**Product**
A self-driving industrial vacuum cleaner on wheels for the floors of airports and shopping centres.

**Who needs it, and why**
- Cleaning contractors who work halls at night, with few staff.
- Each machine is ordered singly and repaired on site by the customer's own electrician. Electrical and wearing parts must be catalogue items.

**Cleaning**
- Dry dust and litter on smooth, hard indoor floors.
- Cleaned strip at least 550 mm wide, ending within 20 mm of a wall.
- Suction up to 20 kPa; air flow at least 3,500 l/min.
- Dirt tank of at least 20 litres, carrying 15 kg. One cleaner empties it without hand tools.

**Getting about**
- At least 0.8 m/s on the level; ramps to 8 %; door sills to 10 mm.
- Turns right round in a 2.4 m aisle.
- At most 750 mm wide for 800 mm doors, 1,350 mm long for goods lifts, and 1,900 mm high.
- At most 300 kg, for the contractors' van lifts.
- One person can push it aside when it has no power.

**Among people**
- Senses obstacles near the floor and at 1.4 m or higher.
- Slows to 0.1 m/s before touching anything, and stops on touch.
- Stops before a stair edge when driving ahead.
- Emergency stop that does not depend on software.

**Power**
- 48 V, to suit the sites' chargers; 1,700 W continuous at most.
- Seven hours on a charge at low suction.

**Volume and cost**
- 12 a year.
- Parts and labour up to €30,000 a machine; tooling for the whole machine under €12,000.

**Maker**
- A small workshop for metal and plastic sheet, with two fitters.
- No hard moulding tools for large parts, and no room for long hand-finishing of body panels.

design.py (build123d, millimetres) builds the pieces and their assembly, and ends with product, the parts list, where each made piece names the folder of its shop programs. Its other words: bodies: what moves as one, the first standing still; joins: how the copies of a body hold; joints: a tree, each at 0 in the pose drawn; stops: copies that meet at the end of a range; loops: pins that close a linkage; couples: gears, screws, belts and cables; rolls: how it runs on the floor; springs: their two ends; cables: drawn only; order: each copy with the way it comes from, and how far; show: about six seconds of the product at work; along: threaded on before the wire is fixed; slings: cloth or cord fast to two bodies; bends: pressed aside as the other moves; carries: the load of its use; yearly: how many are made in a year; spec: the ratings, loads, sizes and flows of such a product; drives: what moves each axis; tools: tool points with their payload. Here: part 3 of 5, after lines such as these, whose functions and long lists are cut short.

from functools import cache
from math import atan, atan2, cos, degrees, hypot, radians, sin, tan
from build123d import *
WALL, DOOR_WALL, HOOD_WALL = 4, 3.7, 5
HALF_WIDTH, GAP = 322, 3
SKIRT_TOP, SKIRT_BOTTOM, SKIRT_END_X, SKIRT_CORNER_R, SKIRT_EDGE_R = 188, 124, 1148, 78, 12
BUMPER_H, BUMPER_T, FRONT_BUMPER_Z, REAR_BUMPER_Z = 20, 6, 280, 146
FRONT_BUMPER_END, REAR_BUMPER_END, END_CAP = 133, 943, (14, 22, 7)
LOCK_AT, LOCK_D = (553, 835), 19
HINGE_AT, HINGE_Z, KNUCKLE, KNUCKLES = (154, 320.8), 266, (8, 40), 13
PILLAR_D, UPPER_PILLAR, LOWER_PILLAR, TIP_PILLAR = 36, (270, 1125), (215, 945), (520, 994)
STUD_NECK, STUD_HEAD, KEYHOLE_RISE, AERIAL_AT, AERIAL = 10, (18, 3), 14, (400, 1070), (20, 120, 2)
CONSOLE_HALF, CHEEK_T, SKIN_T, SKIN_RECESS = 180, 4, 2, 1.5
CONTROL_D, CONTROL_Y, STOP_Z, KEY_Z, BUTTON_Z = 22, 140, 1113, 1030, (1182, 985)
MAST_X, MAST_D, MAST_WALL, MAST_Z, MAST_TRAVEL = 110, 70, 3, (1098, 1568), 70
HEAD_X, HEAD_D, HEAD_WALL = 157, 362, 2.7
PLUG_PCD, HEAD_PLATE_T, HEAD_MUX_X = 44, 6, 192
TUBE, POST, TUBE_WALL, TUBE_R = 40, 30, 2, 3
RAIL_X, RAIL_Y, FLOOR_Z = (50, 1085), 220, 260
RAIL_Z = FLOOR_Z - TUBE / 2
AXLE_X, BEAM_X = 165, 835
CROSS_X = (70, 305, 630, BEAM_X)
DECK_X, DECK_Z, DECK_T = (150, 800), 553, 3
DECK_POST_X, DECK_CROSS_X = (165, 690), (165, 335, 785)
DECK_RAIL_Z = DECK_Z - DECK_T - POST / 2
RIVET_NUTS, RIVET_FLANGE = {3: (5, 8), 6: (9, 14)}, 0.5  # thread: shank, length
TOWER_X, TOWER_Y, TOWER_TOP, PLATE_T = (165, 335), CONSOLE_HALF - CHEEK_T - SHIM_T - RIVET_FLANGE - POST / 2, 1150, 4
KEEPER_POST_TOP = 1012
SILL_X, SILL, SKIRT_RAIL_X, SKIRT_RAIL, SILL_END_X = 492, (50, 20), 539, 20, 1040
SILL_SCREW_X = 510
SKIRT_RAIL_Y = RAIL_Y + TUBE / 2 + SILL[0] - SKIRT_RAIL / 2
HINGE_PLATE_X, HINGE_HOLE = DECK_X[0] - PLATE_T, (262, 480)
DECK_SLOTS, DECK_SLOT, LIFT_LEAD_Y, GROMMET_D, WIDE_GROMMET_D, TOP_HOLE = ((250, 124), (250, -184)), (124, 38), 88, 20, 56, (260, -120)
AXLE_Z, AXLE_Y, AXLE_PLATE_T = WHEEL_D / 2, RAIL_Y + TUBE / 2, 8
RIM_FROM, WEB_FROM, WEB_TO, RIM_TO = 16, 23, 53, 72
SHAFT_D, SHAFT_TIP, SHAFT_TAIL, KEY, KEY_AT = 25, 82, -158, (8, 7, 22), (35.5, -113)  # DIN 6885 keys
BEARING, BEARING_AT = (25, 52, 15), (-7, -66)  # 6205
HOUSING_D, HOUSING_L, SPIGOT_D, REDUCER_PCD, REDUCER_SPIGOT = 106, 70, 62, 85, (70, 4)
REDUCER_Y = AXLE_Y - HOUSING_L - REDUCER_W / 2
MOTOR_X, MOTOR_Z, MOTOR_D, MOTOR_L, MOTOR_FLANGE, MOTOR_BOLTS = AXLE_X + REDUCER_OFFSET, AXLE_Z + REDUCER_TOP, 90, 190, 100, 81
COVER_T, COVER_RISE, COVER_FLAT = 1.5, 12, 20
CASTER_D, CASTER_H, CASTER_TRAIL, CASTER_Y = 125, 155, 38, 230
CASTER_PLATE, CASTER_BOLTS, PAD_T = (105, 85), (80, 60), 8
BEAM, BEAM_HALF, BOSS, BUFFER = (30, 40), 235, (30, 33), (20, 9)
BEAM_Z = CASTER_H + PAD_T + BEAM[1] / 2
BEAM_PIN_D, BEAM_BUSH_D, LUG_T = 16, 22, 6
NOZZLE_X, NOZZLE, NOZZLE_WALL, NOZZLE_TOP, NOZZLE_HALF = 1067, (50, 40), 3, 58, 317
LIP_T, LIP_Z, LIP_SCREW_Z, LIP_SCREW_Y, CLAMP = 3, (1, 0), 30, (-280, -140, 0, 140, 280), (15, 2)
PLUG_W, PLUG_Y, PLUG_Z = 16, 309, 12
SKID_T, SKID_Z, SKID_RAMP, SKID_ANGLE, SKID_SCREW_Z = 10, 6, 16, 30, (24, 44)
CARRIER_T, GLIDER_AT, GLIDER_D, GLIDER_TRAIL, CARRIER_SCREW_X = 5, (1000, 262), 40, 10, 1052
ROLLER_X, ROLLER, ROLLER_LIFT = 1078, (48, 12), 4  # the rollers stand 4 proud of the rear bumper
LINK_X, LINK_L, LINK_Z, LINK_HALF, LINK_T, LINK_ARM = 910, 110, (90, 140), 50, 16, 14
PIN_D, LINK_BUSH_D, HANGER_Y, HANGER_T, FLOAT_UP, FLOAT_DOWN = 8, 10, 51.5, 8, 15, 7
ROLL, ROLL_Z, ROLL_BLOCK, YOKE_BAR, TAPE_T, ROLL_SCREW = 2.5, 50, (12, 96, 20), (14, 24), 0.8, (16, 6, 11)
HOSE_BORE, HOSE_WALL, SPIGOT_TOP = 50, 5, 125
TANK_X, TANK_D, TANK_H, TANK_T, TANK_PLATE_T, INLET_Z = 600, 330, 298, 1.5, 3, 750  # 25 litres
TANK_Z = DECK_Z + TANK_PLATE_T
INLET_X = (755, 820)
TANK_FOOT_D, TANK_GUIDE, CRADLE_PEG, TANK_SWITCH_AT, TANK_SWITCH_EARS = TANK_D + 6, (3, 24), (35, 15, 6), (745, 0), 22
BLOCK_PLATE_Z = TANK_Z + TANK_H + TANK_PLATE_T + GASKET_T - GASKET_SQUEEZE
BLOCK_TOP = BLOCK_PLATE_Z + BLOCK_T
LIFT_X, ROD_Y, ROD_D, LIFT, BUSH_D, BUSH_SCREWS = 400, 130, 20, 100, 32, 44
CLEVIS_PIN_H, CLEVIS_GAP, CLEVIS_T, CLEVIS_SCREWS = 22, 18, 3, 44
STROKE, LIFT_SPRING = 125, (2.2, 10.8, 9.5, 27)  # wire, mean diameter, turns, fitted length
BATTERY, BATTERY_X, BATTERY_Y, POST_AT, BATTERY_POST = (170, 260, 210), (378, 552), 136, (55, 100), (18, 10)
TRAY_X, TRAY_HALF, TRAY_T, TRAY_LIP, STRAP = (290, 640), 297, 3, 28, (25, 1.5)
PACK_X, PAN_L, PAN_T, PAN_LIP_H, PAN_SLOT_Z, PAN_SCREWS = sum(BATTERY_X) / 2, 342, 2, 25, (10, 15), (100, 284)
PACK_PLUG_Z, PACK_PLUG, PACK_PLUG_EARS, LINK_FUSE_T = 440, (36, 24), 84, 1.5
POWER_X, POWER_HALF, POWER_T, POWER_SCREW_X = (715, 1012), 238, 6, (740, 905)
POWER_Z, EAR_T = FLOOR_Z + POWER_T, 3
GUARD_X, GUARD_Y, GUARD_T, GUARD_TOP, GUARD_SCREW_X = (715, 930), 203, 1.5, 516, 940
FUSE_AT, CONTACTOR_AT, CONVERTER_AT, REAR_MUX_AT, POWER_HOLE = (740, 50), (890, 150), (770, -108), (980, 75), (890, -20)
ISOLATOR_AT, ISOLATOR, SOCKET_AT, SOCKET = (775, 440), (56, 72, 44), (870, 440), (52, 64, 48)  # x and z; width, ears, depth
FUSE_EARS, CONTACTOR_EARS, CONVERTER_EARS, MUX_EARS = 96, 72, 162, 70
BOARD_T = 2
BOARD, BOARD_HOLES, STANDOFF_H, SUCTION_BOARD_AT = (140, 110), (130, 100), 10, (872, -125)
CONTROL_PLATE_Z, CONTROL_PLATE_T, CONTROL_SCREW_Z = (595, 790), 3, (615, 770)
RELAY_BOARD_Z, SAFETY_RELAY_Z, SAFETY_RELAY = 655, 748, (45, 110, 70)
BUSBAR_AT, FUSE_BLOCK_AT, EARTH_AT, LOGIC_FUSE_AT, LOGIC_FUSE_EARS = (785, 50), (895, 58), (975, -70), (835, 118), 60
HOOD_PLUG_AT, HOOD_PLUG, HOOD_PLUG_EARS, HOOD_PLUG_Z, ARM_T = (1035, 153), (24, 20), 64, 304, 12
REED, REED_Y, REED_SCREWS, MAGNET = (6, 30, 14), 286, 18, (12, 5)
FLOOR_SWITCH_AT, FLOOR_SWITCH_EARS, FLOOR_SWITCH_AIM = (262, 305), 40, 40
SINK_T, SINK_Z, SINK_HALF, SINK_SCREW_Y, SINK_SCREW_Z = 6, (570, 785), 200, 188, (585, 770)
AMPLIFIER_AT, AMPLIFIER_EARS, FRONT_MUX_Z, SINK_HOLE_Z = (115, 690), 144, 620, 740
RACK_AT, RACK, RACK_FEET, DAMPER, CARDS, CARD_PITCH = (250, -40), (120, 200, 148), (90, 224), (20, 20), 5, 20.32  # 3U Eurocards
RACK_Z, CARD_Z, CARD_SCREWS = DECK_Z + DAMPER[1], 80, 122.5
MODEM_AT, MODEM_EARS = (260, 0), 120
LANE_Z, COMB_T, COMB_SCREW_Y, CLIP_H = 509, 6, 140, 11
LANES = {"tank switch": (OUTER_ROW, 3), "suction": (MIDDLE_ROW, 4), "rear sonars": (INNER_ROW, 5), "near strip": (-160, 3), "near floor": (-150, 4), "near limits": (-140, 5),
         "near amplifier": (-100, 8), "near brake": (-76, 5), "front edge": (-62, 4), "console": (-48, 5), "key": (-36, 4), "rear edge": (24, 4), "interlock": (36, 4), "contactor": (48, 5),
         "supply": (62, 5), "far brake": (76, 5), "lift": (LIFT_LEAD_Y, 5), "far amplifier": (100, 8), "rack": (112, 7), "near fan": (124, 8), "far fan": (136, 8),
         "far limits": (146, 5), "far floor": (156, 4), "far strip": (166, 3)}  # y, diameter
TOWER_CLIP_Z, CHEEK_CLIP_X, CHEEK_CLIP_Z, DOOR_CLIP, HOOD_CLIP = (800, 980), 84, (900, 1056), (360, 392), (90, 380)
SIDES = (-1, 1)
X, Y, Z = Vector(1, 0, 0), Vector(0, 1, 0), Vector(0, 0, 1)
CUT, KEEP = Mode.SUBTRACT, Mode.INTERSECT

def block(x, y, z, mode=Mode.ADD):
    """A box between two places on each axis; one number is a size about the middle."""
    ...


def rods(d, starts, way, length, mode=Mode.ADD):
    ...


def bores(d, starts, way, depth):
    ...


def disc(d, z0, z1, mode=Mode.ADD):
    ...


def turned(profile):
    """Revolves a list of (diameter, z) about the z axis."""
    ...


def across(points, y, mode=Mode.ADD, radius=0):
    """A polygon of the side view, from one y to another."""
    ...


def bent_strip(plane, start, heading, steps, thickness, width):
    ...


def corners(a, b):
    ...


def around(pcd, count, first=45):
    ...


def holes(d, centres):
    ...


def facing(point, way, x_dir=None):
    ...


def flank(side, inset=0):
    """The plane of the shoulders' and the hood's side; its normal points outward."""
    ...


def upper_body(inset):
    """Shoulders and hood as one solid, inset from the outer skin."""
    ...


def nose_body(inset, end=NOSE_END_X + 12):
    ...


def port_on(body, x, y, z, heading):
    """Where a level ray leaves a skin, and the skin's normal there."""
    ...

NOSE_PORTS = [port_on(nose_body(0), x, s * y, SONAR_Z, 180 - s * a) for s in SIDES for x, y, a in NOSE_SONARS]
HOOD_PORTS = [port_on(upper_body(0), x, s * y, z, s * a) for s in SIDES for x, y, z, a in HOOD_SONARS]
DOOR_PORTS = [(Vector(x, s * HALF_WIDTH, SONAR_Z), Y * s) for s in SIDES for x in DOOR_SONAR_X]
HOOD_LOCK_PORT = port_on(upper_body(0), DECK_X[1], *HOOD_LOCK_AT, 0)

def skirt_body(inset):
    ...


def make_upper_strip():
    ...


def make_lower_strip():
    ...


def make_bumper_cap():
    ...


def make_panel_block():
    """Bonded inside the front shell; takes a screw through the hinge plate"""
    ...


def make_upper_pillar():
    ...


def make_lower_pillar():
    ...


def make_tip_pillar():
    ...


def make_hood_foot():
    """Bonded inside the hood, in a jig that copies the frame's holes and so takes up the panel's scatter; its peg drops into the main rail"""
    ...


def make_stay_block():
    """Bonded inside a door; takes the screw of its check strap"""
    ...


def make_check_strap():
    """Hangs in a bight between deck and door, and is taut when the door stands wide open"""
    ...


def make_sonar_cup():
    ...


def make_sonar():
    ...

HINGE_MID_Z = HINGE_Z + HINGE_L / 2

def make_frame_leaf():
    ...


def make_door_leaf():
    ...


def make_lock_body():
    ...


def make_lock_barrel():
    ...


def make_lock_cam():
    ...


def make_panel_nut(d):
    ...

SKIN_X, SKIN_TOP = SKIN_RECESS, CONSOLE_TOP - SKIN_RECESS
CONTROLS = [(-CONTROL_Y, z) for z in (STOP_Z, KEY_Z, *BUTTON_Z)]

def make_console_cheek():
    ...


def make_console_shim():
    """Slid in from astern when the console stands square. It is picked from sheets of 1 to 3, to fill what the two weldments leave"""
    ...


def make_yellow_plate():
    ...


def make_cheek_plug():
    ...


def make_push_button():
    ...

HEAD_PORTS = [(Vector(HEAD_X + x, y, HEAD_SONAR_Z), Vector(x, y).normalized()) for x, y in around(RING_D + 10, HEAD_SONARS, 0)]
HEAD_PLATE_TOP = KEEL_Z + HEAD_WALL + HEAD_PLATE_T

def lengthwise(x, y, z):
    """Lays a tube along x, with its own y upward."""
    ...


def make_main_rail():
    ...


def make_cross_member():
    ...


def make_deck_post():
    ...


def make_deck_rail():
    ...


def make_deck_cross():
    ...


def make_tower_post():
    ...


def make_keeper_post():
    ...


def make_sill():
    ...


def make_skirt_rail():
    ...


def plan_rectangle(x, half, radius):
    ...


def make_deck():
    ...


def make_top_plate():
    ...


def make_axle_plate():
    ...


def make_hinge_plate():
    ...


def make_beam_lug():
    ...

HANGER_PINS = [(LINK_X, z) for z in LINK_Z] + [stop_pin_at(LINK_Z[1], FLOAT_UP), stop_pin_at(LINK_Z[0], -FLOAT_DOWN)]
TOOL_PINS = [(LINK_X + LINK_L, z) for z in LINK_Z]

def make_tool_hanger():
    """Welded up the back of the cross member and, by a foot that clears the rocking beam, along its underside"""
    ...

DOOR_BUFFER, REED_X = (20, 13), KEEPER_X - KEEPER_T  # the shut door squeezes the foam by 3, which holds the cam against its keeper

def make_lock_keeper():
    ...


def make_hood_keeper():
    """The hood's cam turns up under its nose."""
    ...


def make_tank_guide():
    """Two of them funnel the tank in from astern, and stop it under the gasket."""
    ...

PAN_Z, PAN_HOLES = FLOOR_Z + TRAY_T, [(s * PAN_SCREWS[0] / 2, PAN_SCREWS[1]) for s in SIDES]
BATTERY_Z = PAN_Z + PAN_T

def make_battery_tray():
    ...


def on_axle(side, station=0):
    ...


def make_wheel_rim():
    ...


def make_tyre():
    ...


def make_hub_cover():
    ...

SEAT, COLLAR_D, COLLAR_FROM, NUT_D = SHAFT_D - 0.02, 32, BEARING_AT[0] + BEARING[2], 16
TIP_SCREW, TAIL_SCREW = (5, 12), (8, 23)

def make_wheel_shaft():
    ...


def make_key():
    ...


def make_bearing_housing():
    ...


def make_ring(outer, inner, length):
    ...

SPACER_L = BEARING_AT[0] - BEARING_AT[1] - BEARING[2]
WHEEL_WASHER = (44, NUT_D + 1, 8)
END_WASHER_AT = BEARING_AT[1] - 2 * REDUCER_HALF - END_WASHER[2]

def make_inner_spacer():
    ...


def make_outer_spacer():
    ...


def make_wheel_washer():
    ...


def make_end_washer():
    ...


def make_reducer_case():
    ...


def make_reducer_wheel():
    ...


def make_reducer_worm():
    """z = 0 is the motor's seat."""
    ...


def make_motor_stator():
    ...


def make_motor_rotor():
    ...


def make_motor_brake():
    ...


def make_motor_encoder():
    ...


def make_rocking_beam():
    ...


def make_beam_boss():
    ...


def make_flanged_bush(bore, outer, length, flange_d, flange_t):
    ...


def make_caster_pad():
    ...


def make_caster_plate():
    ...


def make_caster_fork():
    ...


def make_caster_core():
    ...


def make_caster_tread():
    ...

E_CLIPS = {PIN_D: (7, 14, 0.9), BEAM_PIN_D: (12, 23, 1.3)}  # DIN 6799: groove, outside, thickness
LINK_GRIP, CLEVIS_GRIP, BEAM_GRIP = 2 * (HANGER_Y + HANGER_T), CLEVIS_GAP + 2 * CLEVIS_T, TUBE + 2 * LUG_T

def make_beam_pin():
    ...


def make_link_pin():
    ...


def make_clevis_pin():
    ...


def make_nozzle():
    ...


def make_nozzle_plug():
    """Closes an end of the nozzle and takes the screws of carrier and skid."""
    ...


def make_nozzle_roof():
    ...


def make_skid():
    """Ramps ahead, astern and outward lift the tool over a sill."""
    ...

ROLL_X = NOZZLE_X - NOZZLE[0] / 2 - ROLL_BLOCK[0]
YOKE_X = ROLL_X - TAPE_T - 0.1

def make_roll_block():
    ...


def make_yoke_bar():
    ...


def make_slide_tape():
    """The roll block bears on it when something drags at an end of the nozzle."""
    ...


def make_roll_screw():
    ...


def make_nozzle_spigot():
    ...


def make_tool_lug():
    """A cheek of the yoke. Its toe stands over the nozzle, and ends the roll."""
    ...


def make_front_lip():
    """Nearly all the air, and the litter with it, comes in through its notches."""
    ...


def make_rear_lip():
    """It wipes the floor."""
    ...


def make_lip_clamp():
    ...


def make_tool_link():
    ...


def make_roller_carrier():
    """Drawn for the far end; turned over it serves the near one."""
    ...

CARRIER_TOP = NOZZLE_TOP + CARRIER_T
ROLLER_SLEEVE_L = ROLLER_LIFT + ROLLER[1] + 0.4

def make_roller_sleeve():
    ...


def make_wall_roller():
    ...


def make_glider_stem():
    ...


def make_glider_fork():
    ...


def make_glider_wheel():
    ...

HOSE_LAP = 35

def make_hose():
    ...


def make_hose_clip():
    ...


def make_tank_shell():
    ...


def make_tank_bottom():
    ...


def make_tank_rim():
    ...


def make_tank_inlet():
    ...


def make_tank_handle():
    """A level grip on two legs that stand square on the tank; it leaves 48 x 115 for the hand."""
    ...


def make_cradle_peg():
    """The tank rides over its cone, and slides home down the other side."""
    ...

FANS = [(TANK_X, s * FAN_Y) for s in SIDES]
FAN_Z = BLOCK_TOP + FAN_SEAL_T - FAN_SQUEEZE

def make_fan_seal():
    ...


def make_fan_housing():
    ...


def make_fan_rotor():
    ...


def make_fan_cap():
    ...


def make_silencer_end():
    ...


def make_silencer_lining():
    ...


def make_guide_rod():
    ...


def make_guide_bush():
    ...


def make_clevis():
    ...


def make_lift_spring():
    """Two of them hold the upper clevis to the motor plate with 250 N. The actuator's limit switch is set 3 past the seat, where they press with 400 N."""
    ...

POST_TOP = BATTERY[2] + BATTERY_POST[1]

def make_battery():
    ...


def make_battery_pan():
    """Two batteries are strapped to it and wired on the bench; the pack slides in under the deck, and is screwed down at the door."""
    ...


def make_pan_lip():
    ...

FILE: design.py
def make_battery_strap():
    """Each end goes through a slot of the pan's lip, and is sewn back into an eye."""
    (width, t), half, top = STRAP, BATTERY[1] / 2, BATTERY[2]
    with BuildPart() as strap:
        block(width, 2 * (half + t), (PAN_LIP_H, top + t))
        block(width + 8, 44, (top + t, top + 8))  # cam buckle
        block(width, 2 * half, (0, top), CUT)
        for s in SIDES:
            block(width, (s * (half - t), s * (half + PAN_T + t)), (PAN_SLOT_Z[1] - t, PAN_LIP_H + t))
            block(width, (s * half, s * (half + PAN_T)), (PAN_SLOT_Z[1], PAN_LIP_H), CUT)
    return strap.part


POST_PITCH = BATTERY_X[1] - BATTERY_X[0] - 2 * POST_AT[0]


def make_link_fuse():
    with BuildPart() as fuse:
        with BuildSketch():
            SlotCenterToCenter(POST_PITCH, 16)
            holes(6.6, [(s * POST_PITCH / 2, 0) for s in SIDES])
        extrude(amount=LINK_FUSE_T)
        block(POST_PITCH - 27, 22, (-2, 8))
    return fuse.part


def make_terminal_boot():
    """It grips the post; blade or cable leaves by its slot, toward +x."""
    d, height = BATTERY_POST
    with BuildPart() as boot:
        turned([(0, 10.5), (d + 3, 10.5), (d + 8, 8), (d + 8, -height), (d - 0.3, -height), (d - 0.3, 8.5), (0, 8.5)])
        block((0, d), 16.4, (0, LINK_FUSE_T + 0.5), CUT)
        block((0, d), 9, (-height, 0), CUT)
    return boot.part


PACK_TONGUE = (PACK_PLUG[0] - 8, PACK_PLUG_EARS - 26)


def make_pack_socket():
    width, height = PACK_PLUG
    with BuildPart() as socket:
        eared(width, PACK_PLUG_EARS, height, 5.5)
        block(*PACK_TONGUE, (8, height), CUT)
    return socket.part


def make_pack_plug():
    width, height = PACK_PLUG
    with BuildPart() as plug:
        block(PACK_TONGUE[0] + 0.06, PACK_TONGUE[1], (8, height))
        chamfer(plug.faces().sort_by(Axis.Z)[0].edges(), 1.5)
        block(width, PACK_PLUG_EARS - 14, (height, height + 22))
    return plug.part


def ear_holes(at, pitch):
    return [(at[0], at[1] + s * pitch / 2) for s in SIDES]


POWER_UNITS = [(FUSE_AT, FUSE_EARS), (CONTACTOR_AT, CONTACTOR_EARS), (CONVERTER_AT, CONVERTER_EARS), (REAR_MUX_AT, MUX_EARS),
               (BUSBAR_AT, FUSE_EARS), (FUSE_BLOCK_AT, MUX_EARS), (LOGIC_FUSE_AT, LOGIC_FUSE_EARS), (HOOD_PLUG_AT, HOOD_PLUG_EARS)]
POWER_UNIT_HOLES = [hole for unit in POWER_UNITS for hole in ear_holes(*unit)]
GUARD_SCREWS = [(GUARD_SCREW_X, s * COMB_SCREW_Y) for s in SIDES]
POWER_SCREWS = [(x, s * RAIL_Y) for x in POWER_SCREW_X for s in SIDES]

def make_power_plate():
    with BuildPart() as plate:
        with BuildSketch():
            plan_rectangle(POWER_X, POWER_HALF, 8)
            with Locations((POWER_X[1], HOOD_PLUG_AT[1])):
                RectangleRounded(2 * (HOOD_PLUG_AT[0] - POWER_X[1]) + HOOD_PLUG[0] + 6, HOOD_PLUG_EARS + 20, 8)
            holes(5.5, POWER_SCREWS)
            holes(4, POWER_UNIT_HOLES + GUARD_SCREWS + [EARTH_AT])
            holes(3, [(SUCTION_BOARD_AT[0] + x, SUCTION_BOARD_AT[1] + y) for y, x in corners(*BOARD_HOLES)])
            holes(GROMMET_D, [POWER_HOLE])
        extrude(amount=POWER_T)
    return plate.part


# The guard shuts every live stud off from the room under the hood; it is open only toward the batteries, behind the locked doors
GUARD_MID_X, GUARD_L, GUARD_BEND = sum(GUARD_X) / 2, GUARD_X[1] - GUARD_X[0], 2 * GUARD_T
GUARD_CHEEK = dict(plane=Plane.YZ, start=(GUARD_Y - GUARD_T / 2, GUARD_TOP), heading=-90, thickness=GUARD_T, steps=[GUARD_TOP - POWER_Z - GUARD_BEND, (90, GUARD_T), 27])
GUARD_LID = dict(plane=Plane.XZ, start=(DECK_X[1] + GUARD_T / 2, DECK_RAIL_Z + 11), heading=-90, thickness=GUARD_T, steps=[
    DECK_RAIL_Z + 11 - GUARD_TOP - GUARD_BEND, (90, GUARD_T), GUARD_X[1] - DECK_X[1] - GUARD_BEND - GUARD_T, (-90, GUARD_T), GUARD_TOP - POWER_Z - GUARD_BEND - GUARD_T, (90, GUARD_T), 15])
PANEL_UNITS = [(ISOLATOR_AT, ISOLATOR), (SOCKET_AT, SOCKET)]
PANEL_UNIT_HOLES = [hole for at, (_, ears, _) in PANEL_UNITS for hole in ear_holes(at, ears)]


def guard_cheek():
    bent_strip(**GUARD_CHEEK, width=GUARD_L)
    bores(5.5, [(x - GUARD_MID_X, RAIL_Y, POWER_Z) for x in POWER_SCREW_X], Z, GUARD_T)
    for s in SIDES:
        across([(s * GUARD_L / 2, GUARD_TOP - 3), (s * GUARD_L / 2, GUARD_TOP), (s * (GUARD_L / 2 - 3), GUARD_TOP)], (0, RAIL_Y), CUT)


def make_guard_cheek():
    with BuildPart() as cheek:
        guard_cheek()
    return cheek.part


def make_switch_cheek():
    """The guard's far cheek, in which isolator and charging socket face the door."""
    with BuildPart() as cheek:
        guard_cheek()
        for (x, z), (width, ears, _) in PANEL_UNITS:
            with Locations((x - GUARD_MID_X, GUARD_Y, z)):
                Box(width - 7, 4 * GUARD_T, ears - 21, mode=CUT)
        bores(4.5, [(x - GUARD_MID_X, GUARD_Y, z) for x, z in PANEL_UNIT_HOLES], -Y, GUARD_T)
    return cheek.part


def make_guard_lid():
    with BuildPart() as lid:
        bent_strip(**GUARD_LID, width=2 * GUARD_Y)
        bores(5.5, [(DECK_X[1], s * COMB_SCREW_Y, DECK_RAIL_Z) for s in SIDES], X, GUARD_T)
        bores(4.5, [(x, y, POWER_Z) for x, y in GUARD_SCREWS], Z, GUARD_T)
    return lid.part


CONTROL_X, CONTROL_PLATE_Y = sum(TOWER_X) / 2, TOWER_Y + POST / 2 + CONTROL_PLATE_T
CONTROL_SCREWS = [(x, z) for x in TOWER_X for z in CONTROL_SCREW_Z]
SAFETY_RELAY_HOLES = [(CONTROL_X + s * SAFETY_RELAY[1] / 2, SAFETY_RELAY_Z) for s in SIDES]


def make_control_plate():
    """Carries relay board and safety relay on the far tower posts, behind the locked door."""
    low, high = CONTROL_PLATE_Z
    with BuildPart() as plate:
        with BuildSketch(Plane.XZ):
            with Locations((CONTROL_X, (low + high) / 2)):
                RectangleRounded(TOWER_X[1] - TOWER_X[0] + POST - 4, high - low, 6)
            holes(5.5, CONTROL_SCREWS)
            holes(4, SAFETY_RELAY_HOLES)
            holes(3, [(CONTROL_X + x, RELAY_BOARD_Z + z) for x, z in corners(*BOARD_HOLES)])
        extrude(amount=CONTROL_PLATE_T)
    return plate.part


SINK_X = HINGE_PLATE_X - SINK_T
SINK_SCREWS = [(s * SINK_SCREW_Y, z) for s in SIDES for z in SINK_SCREW_Z]
SINK_UNIT_HOLES = [hole for s in SIDES for hole in ear_holes((s * AMPLIFIER_AT[0], AMPLIFIER_AT[1]), AMPLIFIER_EARS)] + ear_holes((0, FRONT_MUX_Z), MUX_EARS)


def make_heat_sink_plate():
    with BuildPart() as plate:
        with BuildSketch(Plane.YZ):
            with Locations((0, sum(SINK_Z) / 2)):
                RectangleRounded(2 * SINK_HALF, SINK_Z[1] - SINK_Z[0], 6)
            holes(4.5, SINK_SCREWS)
            holes(4, SINK_UNIT_HOLES)
            holes(WIDE_GROMMET_D, [(0, SINK_HOLE_Z)])
        extrude(amount=SINK_T)
    return plate.part


def eared(width, pitch, height, hole=4.5):
    """A bought unit's body on its mounting flange, with a screw hole beyond each end."""
    with BuildSketch() as flange:
        RectangleRounded(width, pitch + 12, 3)
        holes(hole, ear_holes((0, 0), pitch))
    extrude(flange.sketch, EAR_T)
    block(width, pitch - 14, (0, height))


def make_main_fuse():
    with BuildPart() as holder:
        eared(28, FUSE_EARS, 18)
        rods(8, [(0, s * 30, 18) for s in SIDES], Z, 14)
        block(20, 36, (18, 27))
    return holder.part


def make_logic_fuse():
    with BuildPart() as holder:
        eared(20, LOGIC_FUSE_EARS, 20)
        block(5, 19, (20, 28))
    return holder.part


def make_hood_socket():
    width, height = HOOD_PLUG
    with BuildPart() as socket:
        eared(width, HOOD_PLUG_EARS, height)
        block(width - 6, HOOD_PLUG_EARS - 22, (height - 10, height), CUT)
    return socket.part


def make_hood_plug():
    width, height = HOOD_PLUG
    reach = HOOD_PLUG_Z - POWER_Z - height
    with BuildPart() as plug:
        eared(width, HOOD_PLUG_EARS, reach - 1, 5.5)
        block(width - 6.6, HOOD_PLUG_EARS - 22.6, (0, reach + 8))
        chamfer(plug.faces().sort_by(Axis.Z)[-1].edges(), 2)
    return plug.part


def make_door_switch():
    thickness, length, width = REED
    with BuildPart() as switch:
        block(width, length, (0, thickness))
        bores(3.4, ear_holes((0, 0), REED_SCREWS), Z, thickness)
    return switch.part


def make_door_magnet():
    with BuildPart() as magnet:
        disc(MAGNET[0], 0, MAGNET[1])
    return magnet.part


def make_cable_comb():
    """Hangs on a deck cross; each cable snaps into its own keyhole from below."""
    low, high = LANE_Z - 9, DECK_RAIL_Z + 10
    with BuildPart() as comb:
        with BuildSketch(Plane.YZ):
            with Locations((0, (low + high) / 2)):
                RectangleRounded(2 * RAIL_Y - POST - 10, high - low, 3)
            holes(5.5, [(s * COMB_SCREW_Y, DECK_RAIL_Z) for s in SIDES])
            for y, d in LANES.values():
                with Locations((y, LANE_Z)):
                    Circle(d / 2 + 0.4, mode=CUT)
                    Rectangle(d - 1, 10, align=(Align.CENTER, Align.MAX), mode=CUT)
        extrude(amount=COMB_T / 2, both=True)
    return comb.part


def make_cable_clip():
    """Its cables run along y."""
    with BuildPart() as clip:
        block(19, 19, (0, 2))
        rods(2 * CLIP_H - 1, [(0, -2, CLIP_H)], Y, 4)
        bores(2 * CLIP_H - 4, [(0, -2, CLIP_H)], Y, 4)
    return clip.part


def make_minus_busbar():
    with BuildPart() as busbar:
        eared(28, FUSE_EARS, 18)
        rods(8, [(0, y, 18) for y in (-30, -10, 10, 30)], Z, 14)
    return busbar.part


def make_fuse_block():
    with BuildPart() as fuses:
        eared(56, MUX_EARS, 24)
        with Locations((0, 0, 28)), GridLocations(1, 13, 1, 4):
            Box(19, 5, 8)
    return fuses.part


def panel_unit(width, ears, depth):
    """A bought unit whose flange lies on a panel, with its body and terminals behind."""
    eared(width, ears, EAR_T)
    block(width - 8, ears - 22, (-depth, 0))


def make_isolator():
    with BuildPart() as switch:
        panel_unit(*ISOLATOR)
        disc(26, 0, 21)
        block(8, 44, (21, 39))
        rods(8, [(s * 15, 0, -ISOLATOR[2]) for s in SIDES], -Z, 12)
    return switch.part


def make_safety_relay():
    width, ears, height = SAFETY_RELAY
    with BuildPart() as relay:
        eared(width, ears, height - 12)
        block(width, ears - 50, (0, height))
    return relay.part


def make_floor_switch():
    """Its barrel looks down and ahead; x is downward."""
    with BuildPart() as switch:
        eared(24, FLOOR_SWITCH_EARS, 30)
        rods(16, [(2, 0, 18)], X.rotate(Axis.Y, -FLOOR_SWITCH_AIM), 26)
    return switch.part


def make_contactor():
    with BuildPart() as contactor:
        eared(52, CONTACTOR_EARS, 10)
        disc(48, 10, 56)
        block(52, 56, (56, 76))
        rods(8, [(s * 15, 0, 76) for s in SIDES], Z, 14)
        block(16, (-32, 0), (30, 40))
    return contactor.part


def make_converter():
    with BuildPart() as converter:
        eared(84, CONVERTER_EARS, 34)
        with Locations((0, 0, 38)), GridLocations(11, 1, 8, 1):
            Box(2, 100, 8)
        for s in SIDES:
            block(60, (s * 58, s * 72), (34, 46))
    return converter.part


def make_charging_socket():
    with BuildPart() as socket:
        panel_unit(*SOCKET)
        block(28, 14, (-20, EAR_T), CUT)
    return socket.part


MUX_H = 28


def make_sonar_multiplexer():
    with BuildPart() as box:
        eared(56, MUX_EARS, MUX_H - 6)
        block(48, 48, (0, MUX_H))
    return box.part


def make_amplifier():
    with BuildPart() as amplifier:
        eared(84, AMPLIFIER_EARS, 32)
        with Locations((0, 0, 37)), GridLocations(11, 1, 8, 1):
            Box(2, 84, 10)
        for s in SIDES:
            block(70, (s * 50, s * 63), (32, 44))
    return amplifier.part


def make_radio_modem():
    with BuildPart() as modem:
        eared(70, MODEM_EARS, 28)
        rods(8, [(35, 30, 16)], X, 10)  # aerial socket
        block(14, (-40, -10), (28, 34))
    return modem.part


def make_standoff():
    with BuildPart() as standoff:
        with BuildSketch():
            RegularPolygon(2.75, 6, major_radius=False)
        extrude(amount=STANDOFF_H)
        disc(3, -POWER_T, 0)
        disc(3, STANDOFF_H - 7, STANDOFF_H, CUT)
    return standoff.part


def bare_board():
    with BuildPart() as board:
        with BuildSketch():
            Rectangle(*BOARD)
            holes(3.2, corners(*BOARD_HOLES))
        extrude(amount=BOARD_T)
    return board.part


def make_suction_board():
    return bare_board()


def make_relay_board():
    return bare_board()


CARD_X = [(k - (CARDS - 1) / 2) * CARD_PITCH for k in range(CARDS)]
CARD_HOLES = [(x, -RACK[1] / 2, CARD_Z + s * CARD_SCREWS / 2) for x in CARD_X for s in SIDES]


def make_card_rack():
    width, depth, height = RACK
    with BuildPart() as rack:
        block(width, depth, (0, height))
        block(width - 6, (-depth, depth / 2 - 26), (CARD_Z - 50.3, CARD_Z + 50.3), CUT)
        block(width - 6, (12 - depth / 2, depth / 2 - 26), (3, height), CUT)
        block(width, RACK_FEET[1] + 18, (0, 3))
        block(80, (0, depth / 2 + 10), (CARD_Z - 30, CARD_Z + 30))  # sockets on the backplane
        block(width - 6, (-depth, depth / 2 - 26), (CARD_Z - 50.3, CARD_Z + 50.3), CUT)
        bores(5.5, corners(*RACK_FEET), Z, 3)
        bores(2.5, CARD_HOLES, Y, 9)
    return rack.part


def make_vme_card():
    """y = 0 is the back of its front panel."""
    with BuildPart() as card:
        block(CARD_PITCH - 0.3, (-2.5, 0), 128.5)
        block((-7, -5.4), (0, 163), 100)
        block((-5.4, 5), (160, 173), 90)  # DIN 41612 plug
        block(10, (-9, -2.5), 50)  # D-sub socket
        block(14, (-20, -2.5), (-55, -50))  # handle
        with Locations(Plane.YZ.offset(-3.4) * Pos(82, 0)), GridLocations(46, 28, 3, 3):
            Box(36, 14, 4)
        bores(2.9, [(0, 0, s * CARD_SCREWS / 2) for s in SIDES], -Y, 2.5)
    return card.part


def make_damper():
    d, height = DAMPER
    with BuildPart() as damper:
        disc(d, 0, height)
        disc(5, -12, 0)
        disc(5, height - 7, height, CUT)
    return damper.part


# ==== Standard parts
CAP_HEADS = {2.5: (4.5, 2), 3: (5.5, 2.5), 4: (7, 3), 5: (8.5, 4), 6: (10, 5), 8: (13, 6)}  # head, key
BUTTON_HEADS = {3: (5.7, 1.65, 2), 4: (7.6, 2.2, 2.5), 5: (9.5, 2.75, 3), 6: (10.5, 3.3, 4)}  # head, height, key
NUTS = {3: (5.5, 2.4, 4), 4: (7, 3.2, 5), 5: (8, 4.7, 6.2), 6: (10, 5.2, 7), 8: (13, 6.8, 9.2), 16: (24, 14.8, 19.6)}  # across flats, hexagon, overall


def socket(key, top, depth):
    with BuildSketch(Plane.XY.offset(top)) as hexagon:
        RegularPolygon(key / 2, 6, major_radius=False)
    extrude(hexagon.sketch, -depth, mode=CUT)


@cache
def make_cap_screw(d, length):
    head, key = CAP_HEADS[d]
    with BuildPart() as screw:
        turned([(0, -length), (0.8 * d, -length), (d, 0.1 * d - length), (d, 0), (head, 0), (head, 0.9 * d), (0.9 * head, d), (0, d)])
        socket(key, d, 0.55 * d)
    return screw.part


@cache
def make_button_screw(d, length):
    head, height, key = BUTTON_HEADS[d]
    with BuildPart() as screw:
        turned([(0, -length), (0.8 * d, -length), (d, 0.1 * d - length), (d, 0), (head, 0), (head, 0.15 * height), (0.9 * head, 0.4 * height), (0.45 * head, height), (0, height)])
        socket(key, height, 0.7 * height)
    return screw.part


@cache
def make_countersunk_screw(d, length):
    with BuildPart() as screw:
        turned([(0, -length), (0.8 * d, -length), (d, 0.1 * d - length), (d, -0.62 * d), (2.24 * d, 0), (0, 0)])
        socket(BUTTON_HEADS[d][2], 0, 0.44 * d)
    return screw.part


@cache
def make_tapping_screw(d, length):
    with BuildPart() as screw:
        turned([(0, -length), (0.2 * d, -length), (d, 0.8 * d - length), (d, 0), (1.9 * d, 0), (1.9 * d, 0.48 * d), (1.27 * d, 0.83 * d), (0, 0.83 * d)])
        block(d, 0.2 * d, (0.4 * d, d), CUT)
        block(0.2 * d, d, (0.4 * d, d), CUT)
    return screw.part


@cache
def make_nut(d):
    flats, height, overall = NUTS[d]
    with BuildPart() as nut:
        with BuildSketch():
            RegularPolygon(flats / 2, 6, major_radius=False)
        extrude(amount=height)
        disc(0.9 * flats, 0, overall)
        disc(d, 0, overall, CUT)
    return nut.part


@cache
def make_e_clip(pin_d):
    groove, outer, thickness = E_CLIPS[pin_d]
    with BuildPart() as clip:
        disc(outer, 0, thickness)
        disc(groove, 0, thickness, CUT)
        block((0, outer), 0.83 * groove, (0, thickness), CUT)
    return clip.part


def make_push_in(hole, flange, bore, length):
    """A soft bush that grips its hole; z = 0 is under its flange."""
    with BuildPart() as bush:
        turned([(bore + 2, 2), (flange - 1, 2), (flange, 0), (hole + 0.3, 0), (hole + 0.3, 1 - length), (hole - 1, -length), (bore + 2, -length), (bore, 1 - length), (bore, 1)])
    return bush.part


def make_grommet():
    return make_push_in(GROMMET_D, GROMMET_D + 5, 12, SINK_T)


def make_wide_grommet():
    return make_push_in(WIDE_GROMMET_D, WIDE_GROMMET_D + 6, WIDE_GROMMET_D - 6, SINK_T)


def make_slot_grommet():
    length, width = DECK_SLOT
    with BuildPart() as edge:
        for grown, z0, z1, mode in ((5, 0, 2, Mode.ADD), (0.3, -DECK_T - 2, 0, Mode.ADD), (-3, -DECK_T - 2, 2, CUT)):
            with BuildSketch(Plane.XY.offset(z0)):
                SlotOverall(length + grown, width + grown)
            extrude(amount=z1 - z0, mode=mode)
    return edge.part


def make_end_plug(width, height):
    with BuildPart() as plug:
        for inset, z0, z1, mode in ((0, 0, 2, Mode.ADD), (TUBE_WALL - 0.15, -10, 0, Mode.ADD), (TUBE_WALL + 1.5, -10, 0, CUT)):
            with BuildSketch(Plane.XY.offset(z0)):
                RectangleRounded(width - 2 * inset, height - 2 * inset, max(1, TUBE_R - inset))
            extrude(amount=z1 - z0, mode=mode)
    return plug.part


@cache
def make_rivet_nut(d, grip):
    """As set, with its bulge behind the wall; z = 0 is under its flange."""
    shank, length = RIVET_NUTS[d]
    with BuildPart() as nut:
        turned([(d, RIVET_FLANGE), (shank + 1.5, RIVET_FLANGE), (shank + 1.5, 0), (shank, 0), (shank, -grip), (1.3 * shank, -grip), (1.3 * shank, -grip - 1.2), (shank, -grip - 1.2), (shank, -length), (d, -length)])
    return nut.part


def make_mast_cap():
    return make_push_in(MAST_D - 2 * MAST_WALL, MAST_D - 1, GROMMET_D, 10)


def make_buffer(d, height):
    with BuildPart() as buffer:
        turned([(0, 0), (d, 0), (0.84 * d, -height), (0, -height)])
    return buffer.part


# ==== Places
def up(points, z):
    return [Pos(x, y, z) for x, y in points]


def down(points, z):
    return [facing((x, y, z), -Z, X) for x, y in points]


def outward(points, y):
    """On both sides of the robot, looking out; the near ones first."""
    return [facing((x, s * y, z), Y * s, X) for s in SIDES for x, z in points]


def inward(points, y):
    return [facing((x, s * y, z), Y * -s, X) for s in SIDES for x, z in points]


def forward(points, x):
    return [facing((x, y, z), -X, -Y) for y, z in points]


def astern(points, x):
    return [facing((x, y, z), X, Y) for y, z in points]


def both(y, *zs):
    return [(s * y, z) for s in SIDES for z in zs]


def over(side):
    """Turns a piece of the far side over for the near side."""
    return Rot(90 - 90 * side, 0, 0)


def about(side):
    """Turns a piece of the far side round for the near side."""
    return Rot(0, 0, 90 - 90 * side)


def cup_places(ports, sunk):
    return [facing(point - normal * sunk, normal) for point, normal in ports]


CUPS = cup_places(NOSE_PORTS, 1) + cup_places(DOOR_PORTS, 0) + cup_places(HOOD_PORTS, 1.5) + cup_places(HEAD_PORTS, 0.5)
REDUCERS = [Pos(AXLE_X, s * REDUCER_Y, AXLE_Z) for s in SIDES]
MOTORS = [Pos(MOTOR_X, s * REDUCER_Y, MOTOR_Z) * Rot(0, 0, 180) for s in SIDES]
CASTERS = [Pos(BEAM_X, s * CASTER_Y, 0) for s in SIDES]
CASTER_AXLES = outward([(BEAM_X - CASTER_TRAIL, CASTER_D / 2)], CASTER_Y)
GLIDERS = [Pos(GLIDER_AT[0], s * GLIDER_AT[1], 0) for s in SIDES]
ROLLERS = [(ROLLER_X, s * PLUG_Y) for s in SIDES]
FAN_PLACES = up(FANS, FAN_Z)
HINGES = [Pos(HINGE_AT[0], s * HINGE_AT[1], HINGE_MID_Z) * over(-s) for s in SIDES]
HOOD_LOCK = facing(*HOOD_LOCK_PORT, HOOD_LOCK_PORT[1].cross(Y))
LOCKS = outward([LOCK_AT], HALF_WIDTH) + [HOOD_LOCK]
BUMPER_ENDS = [port_on(body, x, 0, z + BUMPER_H / 2, 90 * s) for body, x, z in (
    (nose_body(0), FRONT_BUMPER_END + END_CAP[0] / 2 + 0.5, FRONT_BUMPER_Z), (skirt_body(0), REAR_BUMPER_END - END_CAP[0] / 2 - 0.1, REAR_BUMPER_Z)) for s in SIDES]
AERIAL_PLACE = facing(Vector(flank(1, WALL).intersect(Axis((AERIAL_AT[0], 0, AERIAL_AT[1]), Y))), -flank(1).z_dir, flank(1).z_dir.cross(Z))
SILL_Y, SILL_MID_Z = AXLE_Y + SILL[0] / 2, SKIRT_TOP + SKIRT_RAIL + SILL[1] / 2
PACKS = [Pos(PACK_X, 0, PAN_Z) * about(s) for s in SIDES]
BATTERIES = [Pos(x, s * BATTERY_Y, BATTERY_Z) * about(way) for s in SIDES for x, way in zip(BATTERY_X, (1, -1))]
INNER_POST, OUTER_POST = BATTERY_Y - POST_AT[1], BATTERY_Y + POST_AT[1]
POSTS = [pack * Pos(way * POST_PITCH / 2, y, PAN_T + POST_TOP) * Rot(0, 0, turn) for pack in PACKS for way in SIDES for y, turn in ((INNER_POST, 90 + 90 * way), (OUTER_POST, 90))]
PACK_PLUGS = outward([(DECK_POST_X[1], PACK_PLUG_Z)], RAIL_Y + POST / 2)
FLOOR_SWITCHES = [facing((HINGE_PLATE_X, y, z), -X, -Z) for y, z in both(*FLOOR_SWITCH_AT)]
ISOLATOR_PLACE, SOCKET_PLACE = outward([ISOLATOR_AT, SOCKET_AT], GUARD_Y)[2:]
SUCTION_PLACE, RELAY_PLACE = Pos(*SUCTION_BOARD_AT, POWER_Z) * Rot(0, 0, 90), facing((CONTROL_X, CONTROL_PLATE_Y, RELAY_BOARD_Z), Y, X)
SAFETY_RELAY_PLACE = facing((CONTROL_X, CONTROL_PLATE_Y, SAFETY_RELAY_Z), Y, Z)
STANDOFFS = [place * Pos(x, y) for place in (SUCTION_PLACE, RELAY_PLACE) for x, y in corners(*BOARD_HOLES)]
SPRING_TOP = BLOCK_TOP + LIFT_SPRING[3]
BEARINGS = [on_axle(s, z) for s in SIDES for z in BEARING_AT]
LINK_PINS = HANGER_PINS + TOOL_PINS
LINK_EYES = [(x, z) for z in LINK_Z for x in (LINK_X, LINK_X + LINK_L)]
CLEVIS_PIN_Z = (DECK_Z + CLEVIS_PIN_H, BLOCK_PLATE_Z - CLEVIS_PIN_H)
ACTUATOR_PLACE, RACK_PLACE = Pos(LIFT_X, 0, CLEVIS_PIN_Z[0]), Pos(*RACK_AT, RACK_Z)
CONTROL_PLACES = forward(CONTROLS, SKIN_X)
LIP_X, PLATE_TOP = NOZZLE[0] / 2 + LIP_T / 2, TOWER_TOP + PLATE_T
CLAMP_X = LIP_X + (LIP_T + CLAMP[1]) / 2
LIP_SCREWS = [(y, LIP_SCREW_Z) for y in LIP_SCREW_Y]
FRONT_MUX_PLACE, REAR_MUX_PLACE = forward([(0, FRONT_MUX_Z)], SINK_X)[0], Pos(*REAR_MUX_AT, POWER_Z)
HEAD_MUX_PLACE = Pos(HEAD_MUX_X, 0, HEAD_PLATE_TOP) * Rot(0, 0, 90)
TANK_TOP = TANK_Z + TANK_H
COMB_WAYS = list(zip(DECK_CROSS_X, (-1, 1, -1)))
REEDS = [facing((REED_X, s * REED_Y, LOCK_AT[1]), -X, Z) for s in SIDES]
HOOD_CLIPS = [port_on(upper_body(HOOD_WALL + 0.05), DECK_X[1], s * HOOD_CLIP[0], HOOD_CLIP[1], 0) for s in SIDES]
CLIPS = ([facing((TOWER_X[1], TOWER_Y - POST / 2, z), -Y, X) for z in TOWER_CLIP_Z] + [facing((CHEEK_CLIP_X, CHEEK_T - CONSOLE_HALF, z), Y, X) for z in CHEEK_CLIP_Z]
         + [facing((DOOR_CLIP[0], s * (HALF_WIDTH - DOOR_WALL), DOOR_CLIP[1]), Y * -s, Z) for s in SIDES] + [facing(point, -normal, normal.cross(Y)) for point, normal in HOOD_CLIPS])
GAUZE_NUT_R = HEAD_D / 2 - 0.2

if __name__ == "__main__":
    main_rail, cross_member, deck_post, deck_rail, deck_cross = make_main_rail(), make_cross_member(), make_deck_post(), make_deck_rail(), make_deck_cross()
    tower_post, keeper_post, sill, skirt_rail, axle_plate = make_tower_post(), make_keeper_post(), make_sill(), make_skirt_rail(), make_axle_plate()
    hinge_plate, beam_lug, hanger, keeper = make_hinge_plate(), make_beam_lug(), make_tool_hanger(), make_lock_keeper()
    housing, shaft, key, rim, tyre, cover = make_bearing_housing(), make_wheel_shaft(), make_key(), make_wheel_rim(), make_tyre(), make_hub_cover()
    inner_ring, outer_ring, wheel_washer = make_ring(33.6, BEARING[0], BEARING[2]), make_ring(BEARING[1], 34.2, BEARING[2]), make_wheel_washer()
    inner_spacer, outer_spacer, end_washer = make_inner_spacer(), make_outer_spacer(), make_end_washer()
    reducer_case, reducer_wheel, reducer_worm = make_reducer_case(), make_reducer_wheel(), make_reducer_worm()
    stator, rotor, brake, encoder = make_motor_stator(), make_motor_rotor(), make_motor_brake(), make_motor_encoder()
    beam_bush, link_bush = make_flanged_bush(BEAM_PIN_D, BEAM_BUSH_D + 0.04, 13, 28, 3), make_flanged_bush(PIN_D + 0.06, LINK_BUSH_D + 0.06, 9, 15, 1)
    caster_pad, caster_plate, caster_fork, caster_core, caster_tread = make_caster_pad(), make_caster_plate(), make_caster_fork(), make_caster_core(), make_caster_tread()
    beam_buffer, door_buffer = make_buffer(*BUFFER), make_buffer(*DOOR_BUFFER)
    plug, tool_lug, lip_clamp, link, link_pin, carrier = make_nozzle_plug(), make_tool_lug(), make_lip_clamp(), make_tool_link(), make_link_pin(), make_roller_carrier()
    roller_sleeve, roller, glider_stem, glider_fork, glider_wheel = make_roller_sleeve(), make_wall_roller(), make_glider_stem(), make_glider_fork(), make_glider_wheel()
    handle, cradle_peg, fan_seal, lining = make_tank_handle(), make_cradle_peg(), make_fan_seal(), make_silencer_lining()
    fan_housing, fan_rotor, fan_cap = make_fan_housing(), make_fan_rotor(), make_fan_cap()
    guide_rod, guide_bush, clevis, clevis_pin = make_guide_rod(), make_guide_bush(), make_clevis(), make_clevis_pin()
    skid, nozzle_roof, tank_guide, silencer_end, lift_spring = make_skid(), make_nozzle_roof(), make_tank_guide(), make_silencer_end(), make_lift_spring()
    pan, pan_lip, link_fuse, boot, pack_socket, pack_plug = make_battery_pan(), make_pan_lip(), make_link_fuse(), make_terminal_boot(), make_pack_socket(), make_pack_plug()

    shim, bumper_cap, stay_block, check_strap, floor_switch = make_console_shim(), make_bumper_cap(), make_stay_block(), make_check_strap(), make_floor_switch()
    battery, strap, multiplexer, amplifier, standoff, card, damper = make_battery(), make_battery_strap(), make_sonar_multiplexer(), make_amplifier(), make_standoff(), make_vme_card(), make_damper()
    cheek, yellow_plate, cheek_plug, push_button, control_nut = make_console_cheek(), make_yellow_plate(), make_cheek_plug(), make_push_button(), make_panel_nut(CONTROL_D)
    cup, sonar, panel_block, hood_foot = make_sonar_cup(), make_sonar(), make_panel_block(), make_hood_foot()
    upper_pillar, lower_pillar, tip_pillar, upper_strip, lower_strip = make_upper_pillar(), make_lower_pillar(), make_tip_pillar(), make_upper_strip(), make_lower_strip()
    frame_leaf, door_leaf, grommet = make_frame_leaf(), make_door_leaf(), make_grommet()
    wide_grommet, slot_grommet, comb, cable_clip, hose_clip = make_wide_grommet(), make_slot_grommet(), make_cable_comb(), make_cable_clip(), make_hose_clip()
    rail_plug, post_plug, sill_plug, skirt_rail_plug = make_end_plug(TUBE, TUBE), make_end_plug(POST, POST), make_end_plug(*SILL), make_end_plug(SKIRT_RAIL, SKIRT_RAIL)
    door_switch, door_magnet = make_door_switch(), make_door_magnet()
    lock_body, lock_barrel, lock_cam, lock_nut = make_lock_body(), make_lock_barrel(), make_lock_cam(), make_panel_nut(LOCK_D)

    assembly = Compound(children=[
        *[lengthwise(RAIL_X[0], s * RAIL_Y, RAIL_Z) * main_rail for s in SIDES],  # Main rail
        *[facing((x, TUBE / 2 - RAIL_Y, RAIL_Z), Y, X) * cross_member for x in CROSS_X],  # Cross member
        *[Pos(x, s * RAIL_Y, FLOOR_Z) * about(s) * deck_post for s in SIDES for x in DECK_POST_X],  # Deck post
        *[lengthwise(DECK_X[0], s * RAIL_Y, DECK_RAIL_Z) * deck_rail for s in SIDES],  # Deck rail
        *[facing((x, POST / 2 - RAIL_Y, DECK_RAIL_Z), Y, X) * deck_cross for x in DECK_CROSS_X],  # Deck cross
        Pos(0, 0, DECK_Z - DECK_T) * make_deck(),  # Deck-1
        *[Pos(x, s * TOWER_Y, DECK_Z) * about(s) * tower_post for s in SIDES for x in TOWER_X],  # Tower post
        *[Pos(TIP_PILLAR[0], s * RAIL_Y, DECK_Z) * about(s) * keeper_post for s in SIDES],  # Keeper post
        Pos(0, 0, TOWER_TOP) * make_top_plate(),  # Top plate-1
        *[lengthwise(SILL_X, s * SILL_Y, SILL_MID_Z) * about(s) * sill for s in SIDES],  # Sill
        *[place * make_tapping_screw(4.8, 13) for place in outward([(SILL_SCREW_X, SILL_MID_Z)], AXLE_Y + SILL[0])],  # Sill screw
        *[lengthwise(SKIRT_RAIL_X, s * SKIRT_RAIL_Y, SKIRT_TOP + SKIRT_RAIL / 2) * skirt_rail for s in SIDES],  # Skirt rail
        *[Pos(AXLE_X, s * (AXLE_Y + AXLE_PLATE_T / 2), AXLE_Z) * axle_plate for s in SIDES],  # Axle plate
        *[Pos(HINGE_PLATE_X + PLATE_T / 2, 0, 0) * about(s) * hinge_plate for s in SIDES],  # Hinge plate
        *[Pos(BEAM_X + s * (TUBE + LUG_T) / 2, 0, BEAM_Z) * beam_lug for s in SIDES],  # Beam lug
        *[Pos(0, s * (HANGER_Y + HANGER_T / 2), 0) * hanger for s in SIDES],  # Tool hanger
        *[Pos(0, 0, LOCK_AT[1]) * over(s) * keeper for s in SIDES],  # Lock keeper
        Pos(0, (TUBE + PLATE_T) / 2 - RAIL_Y, 0) * make_hood_keeper(),  # Hood keeper-1
        *[Pos(TANK_X, 0, DECK_Z + TANK_GUIDE[1] / 2) * over(s) * tank_guide for s in SIDES],  # Tank guide
        Pos(0, 0, FLOOR_Z) * make_battery_tray(),  # Battery tray-1
        *[facing((RAIL_X[0], s * RAIL_Y, RAIL_Z), -X, Y) * rail_plug for s in SIDES],  # Rail plug
        *[facing((SILL_X, s * SILL_Y, SILL_MID_Z), -X, Y) * sill_plug for s in SIDES],  # Sill plug
        *[facing((SKIRT_RAIL_X, s * SKIRT_RAIL_Y, SKIRT_TOP + SKIRT_RAIL / 2), -X, Y) * skirt_rail_plug for s in SIDES],  # Skirt rail plug
        *[place * post_plug for place in astern(both(RAIL_Y, DECK_RAIL_Z), DECK_X[1]) + up([(TIP_PILLAR[0], s * RAIL_Y) for s in SIDES], KEEPER_POST_TOP)],  # Post plug

        *[on_axle(s) * housing for s in SIDES],  # Bearing housing
        *[place * outer_ring for place in BEARINGS],  # Bearing outer ring
        *[place * inner_ring for place in BEARINGS],  # Bearing inner ring
        *[on_axle(s, BEARING_AT[0] - SPACER_L) * outer_spacer for s in SIDES],  # Outer spacer
        *[on_axle(s, BEARING_AT[0] - SPACER_L) * inner_spacer for s in SIDES],  # Inner spacer
        *[on_axle(s) * shaft for s in SIDES],  # Wheel shaft
        *[on_axle(s, z) * key for s in SIDES for z in KEY_AT],  # Key
        *[place * reducer_case for place in REDUCERS],  # Reducer case
        *[on_axle(s, REDUCER_Y - AXLE_Y) * reducer_wheel for s in SIDES],  # Reducer wheel
        *[place * reducer_worm for place in MOTORS],  # Reducer worm
        *[on_axle(s, END_WASHER_AT) * end_washer for s in SIDES],  # End washer
        *[place * make_cap_screw(8, 25) for place in inward([(AXLE_X, AXLE_Z)], AXLE_Y + END_WASHER_AT)],  # Shaft screw
        *[place * stator for place in MOTORS],  # Motor stator
        *[place * rotor for place in MOTORS],  # Motor rotor
        *[place * brake for place in MOTORS],  # Motor brake
        *[place * encoder for place in MOTORS],  # Motor encoder
        *[place * Pos(x, y, 10) * make_cap_screw(8, 20) for place in MOTORS for x, y in corners(MOTOR_BOLTS, MOTOR_BOLTS)],  # Motor screw
        *[on_axle(s, AXLE_PLATE_T) * Pos(x, y) * make_cap_screw(8, 90) for s in SIDES for x, y in around(REDUCER_PCD, 4)],  # Drive screw
        *[on_axle(s) * rim for s in SIDES],  # Wheel rim
        *[on_axle(s, (RIM_FROM + RIM_TO) / 2) * tyre for s in SIDES],  # Tyre
        *[on_axle(s, WEB_TO) * wheel_washer for s in SIDES],  # Wheel washer
        *[on_axle(s, WEB_TO + WHEEL_WASHER[2]) * make_nut(NUT_D) for s in SIDES],  # Wheel nut
        *[place * cover for place in inward([(AXLE_X, AXLE_Z)], AXLE_Y + SHAFT_TIP)],  # Hub cover
        *[on_axle(s, SHAFT_TIP + COVER_T) * make_button_screw(*TIP_SCREW) for s in SIDES],  # Cover screw

        facing((BEAM_X, -BEAM_HALF, BEAM_Z), Y, X) * make_rocking_beam(),  # Rocking beam-1
        facing((BEAM_X - BOSS[1] / 2, 0, BEAM_Z), X) * make_beam_boss(),  # Beam boss-1
        *[facing((BEAM_X + s * BOSS[1] / 2, 0, BEAM_Z), X * s) * beam_bush for s in SIDES],  # Beam bush
        *[place * Pos(0, 0, CASTER_H) * caster_pad for place in CASTERS],  # Caster pad
        *[place * beam_buffer for place in down([(BEAM_X, s * RAIL_Y) for s in SIDES], BEAM_Z + BEAM[1] / 2)],  # Beam buffer
        *[place * caster_plate for place in CASTERS],  # Caster plate
        *[place * caster_fork for place in CASTERS],  # Caster fork
        *[place * caster_core for place in CASTER_AXLES],  # Caster core
        *[place * caster_tread for place in CASTER_AXLES],  # Caster tread
        *[place * hole * make_cap_screw(8, 12) for place in CASTERS for hole in down(corners(*CASTER_BOLTS), CASTER_H - 3)],  # Caster screw
        facing((BEAM_X - BEAM_GRIP / 2, 0, BEAM_Z), -X) * make_beam_pin(),  # Beam pin-1
        facing((BEAM_X + BEAM_GRIP / 2 + 0.32, 0, BEAM_Z), X, Z) * make_e_clip(BEAM_PIN_D),  # Beam clip-1

        Pos(NOZZLE_X, 0, NOZZLE_TOP) * make_nozzle(),  # Nozzle-1
        Pos(NOZZLE_X, 0, NOZZLE_TOP) * make_nozzle_spigot(),  # Nozzle spigot-1
        *[Pos(0, s * (HANGER_Y + HANGER_T / 2), 0) * tool_lug for s in SIDES],  # Tool lug
        Pos(YOKE_X, 0, ROLL_Z) * make_yoke_bar(),  # Yoke bar-1
        Pos(YOKE_X, 0, ROLL_Z) * make_slide_tape(),  # Slide tape-1
        facing((YOKE_X - YOKE_BAR[0], 0, ROLL_Z), -X) * make_flanged_bush(PIN_D + 0.06, LINK_BUSH_D + 0.06, YOKE_BAR[0], 15, 1),  # Roll bush-1
        Pos(ROLL_X, 0, ROLL_Z) * make_roll_block(),  # Roll block-1
        facing((ROLL_X - ROLL_SCREW[0], 0, ROLL_Z), -X) * make_roll_screw(),  # Roll screw-1
        *[Pos(NOZZLE_X, 0, 0) * about(s) * nozzle_roof for s in SIDES],  # Nozzle roof
        *[Pos(NOZZLE_X, s * PLUG_Y, NOZZLE_TOP - NOZZLE_WALL) * plug for s in SIDES],  # Nozzle plug
        *[Pos(NOZZLE_X, s * NOZZLE_HALF, 0) * about(s) * skid for s in SIDES],  # Skid
        *[place * make_button_screw(5, 20) for place in outward([(NOZZLE_X, z) for z in SKID_SCREW_Z], NOZZLE_HALF + SKID_T)],  # Skid screw
        Pos(NOZZLE_X - LIP_X, 0, 0) * make_front_lip(),  # Front lip-1
        Pos(NOZZLE_X + LIP_X, 0, 0) * make_rear_lip(),  # Rear lip-1
        *[Pos(NOZZLE_X + s * CLAMP_X, 0, 0) * lip_clamp for s in SIDES],  # Lip clamp
        *[place * make_rivet_nut(3, NOZZLE_WALL) for place in forward(LIP_SCREWS, NOZZLE_X - NOZZLE[0] / 2) + astern(LIP_SCREWS, NOZZLE_X + NOZZLE[0] / 2)],  # Lip nut
        *[place * make_button_screw(3, 12) for place in forward(LIP_SCREWS, NOZZLE_X - CLAMP_X - CLAMP[1] / 2) + astern(LIP_SCREWS, NOZZLE_X + CLAMP_X + CLAMP[1] / 2)],  # Lip screw
        *[Pos(0, 0, NOZZLE_TOP + CARRIER_T / 2) * over(s) * carrier for s in SIDES],  # Roller carrier
        *[Pos(CARRIER_SCREW_X, s * PLUG_Y, CARRIER_TOP) * make_button_screw(6, 20) for s in SIDES],  # Carrier screw
        *[place * roller_sleeve for place in up(ROLLERS, CARRIER_TOP)],  # Roller sleeve
        *[place * roller for place in up(ROLLERS, CARRIER_TOP + ROLLER_LIFT)],  # Wall roller
        *[place * make_ring(18, 6.4, 1.6) for place in up(ROLLERS, CARRIER_TOP + ROLLER_SLEEVE_L)],  # Roller washer
        *[place * make_button_screw(6, 40) for place in up(ROLLERS, CARRIER_TOP + ROLLER_SLEEVE_L + 1.6)],  # Roller screw
        *[place * glider_stem for place in GLIDERS],  # Tool caster stem
        *[place * glider_fork for place in GLIDERS],  # Tool caster fork
        *[place * glider_wheel for place in outward([(GLIDER_AT[0] + GLIDER_TRAIL, GLIDER_D / 2)], GLIDER_AT[1])],  # Tool caster wheel
        *[place * Pos(0, 0, CARRIER_TOP) * make_nut(8) for place in GLIDERS],  # Tool caster nut
        *[Pos(LINK_X + LINK_L / 2, 0, z) * link for z in LINK_Z],  # Tool link
        *[place * link_bush for place in outward(LINK_EYES, LINK_HALF)],  # Link bush
        *[facing((x, 0, z), -Y) * link_pin for x, z in LINK_PINS],  # Link pin
        *[facing((x, s * (LINK_GRIP / 2 + 0.32), z), Y * s, Z) * make_e_clip(PIN_D) for s in SIDES for x, z in LINK_PINS],  # Link clip
        Pos(0, 0, 0) * make_hose(),  # Hose-1
        *[place * hose_clip for place in (facing((INLET_X[1] - HOSE_LAP / 2, 0, INLET_Z), X, Z), facing((NOZZLE_X, 0, SPIGOT_TOP - HOSE_LAP / 2), -Z, Y))],  # Hose clip

        Pos(TANK_X, 0, DECK_Z) * make_tank_bottom(),  # Tank bottom-1
        Pos(TANK_X, 0, TANK_Z) * make_tank_shell(),  # Tank shell-1
        Pos(TANK_X, 0, TANK_TOP) * make_tank_rim(),  # Tank rim-1
        facing((INLET_X[0], 0, INLET_Z), X) * make_tank_inlet(),  # Tank inlet-1
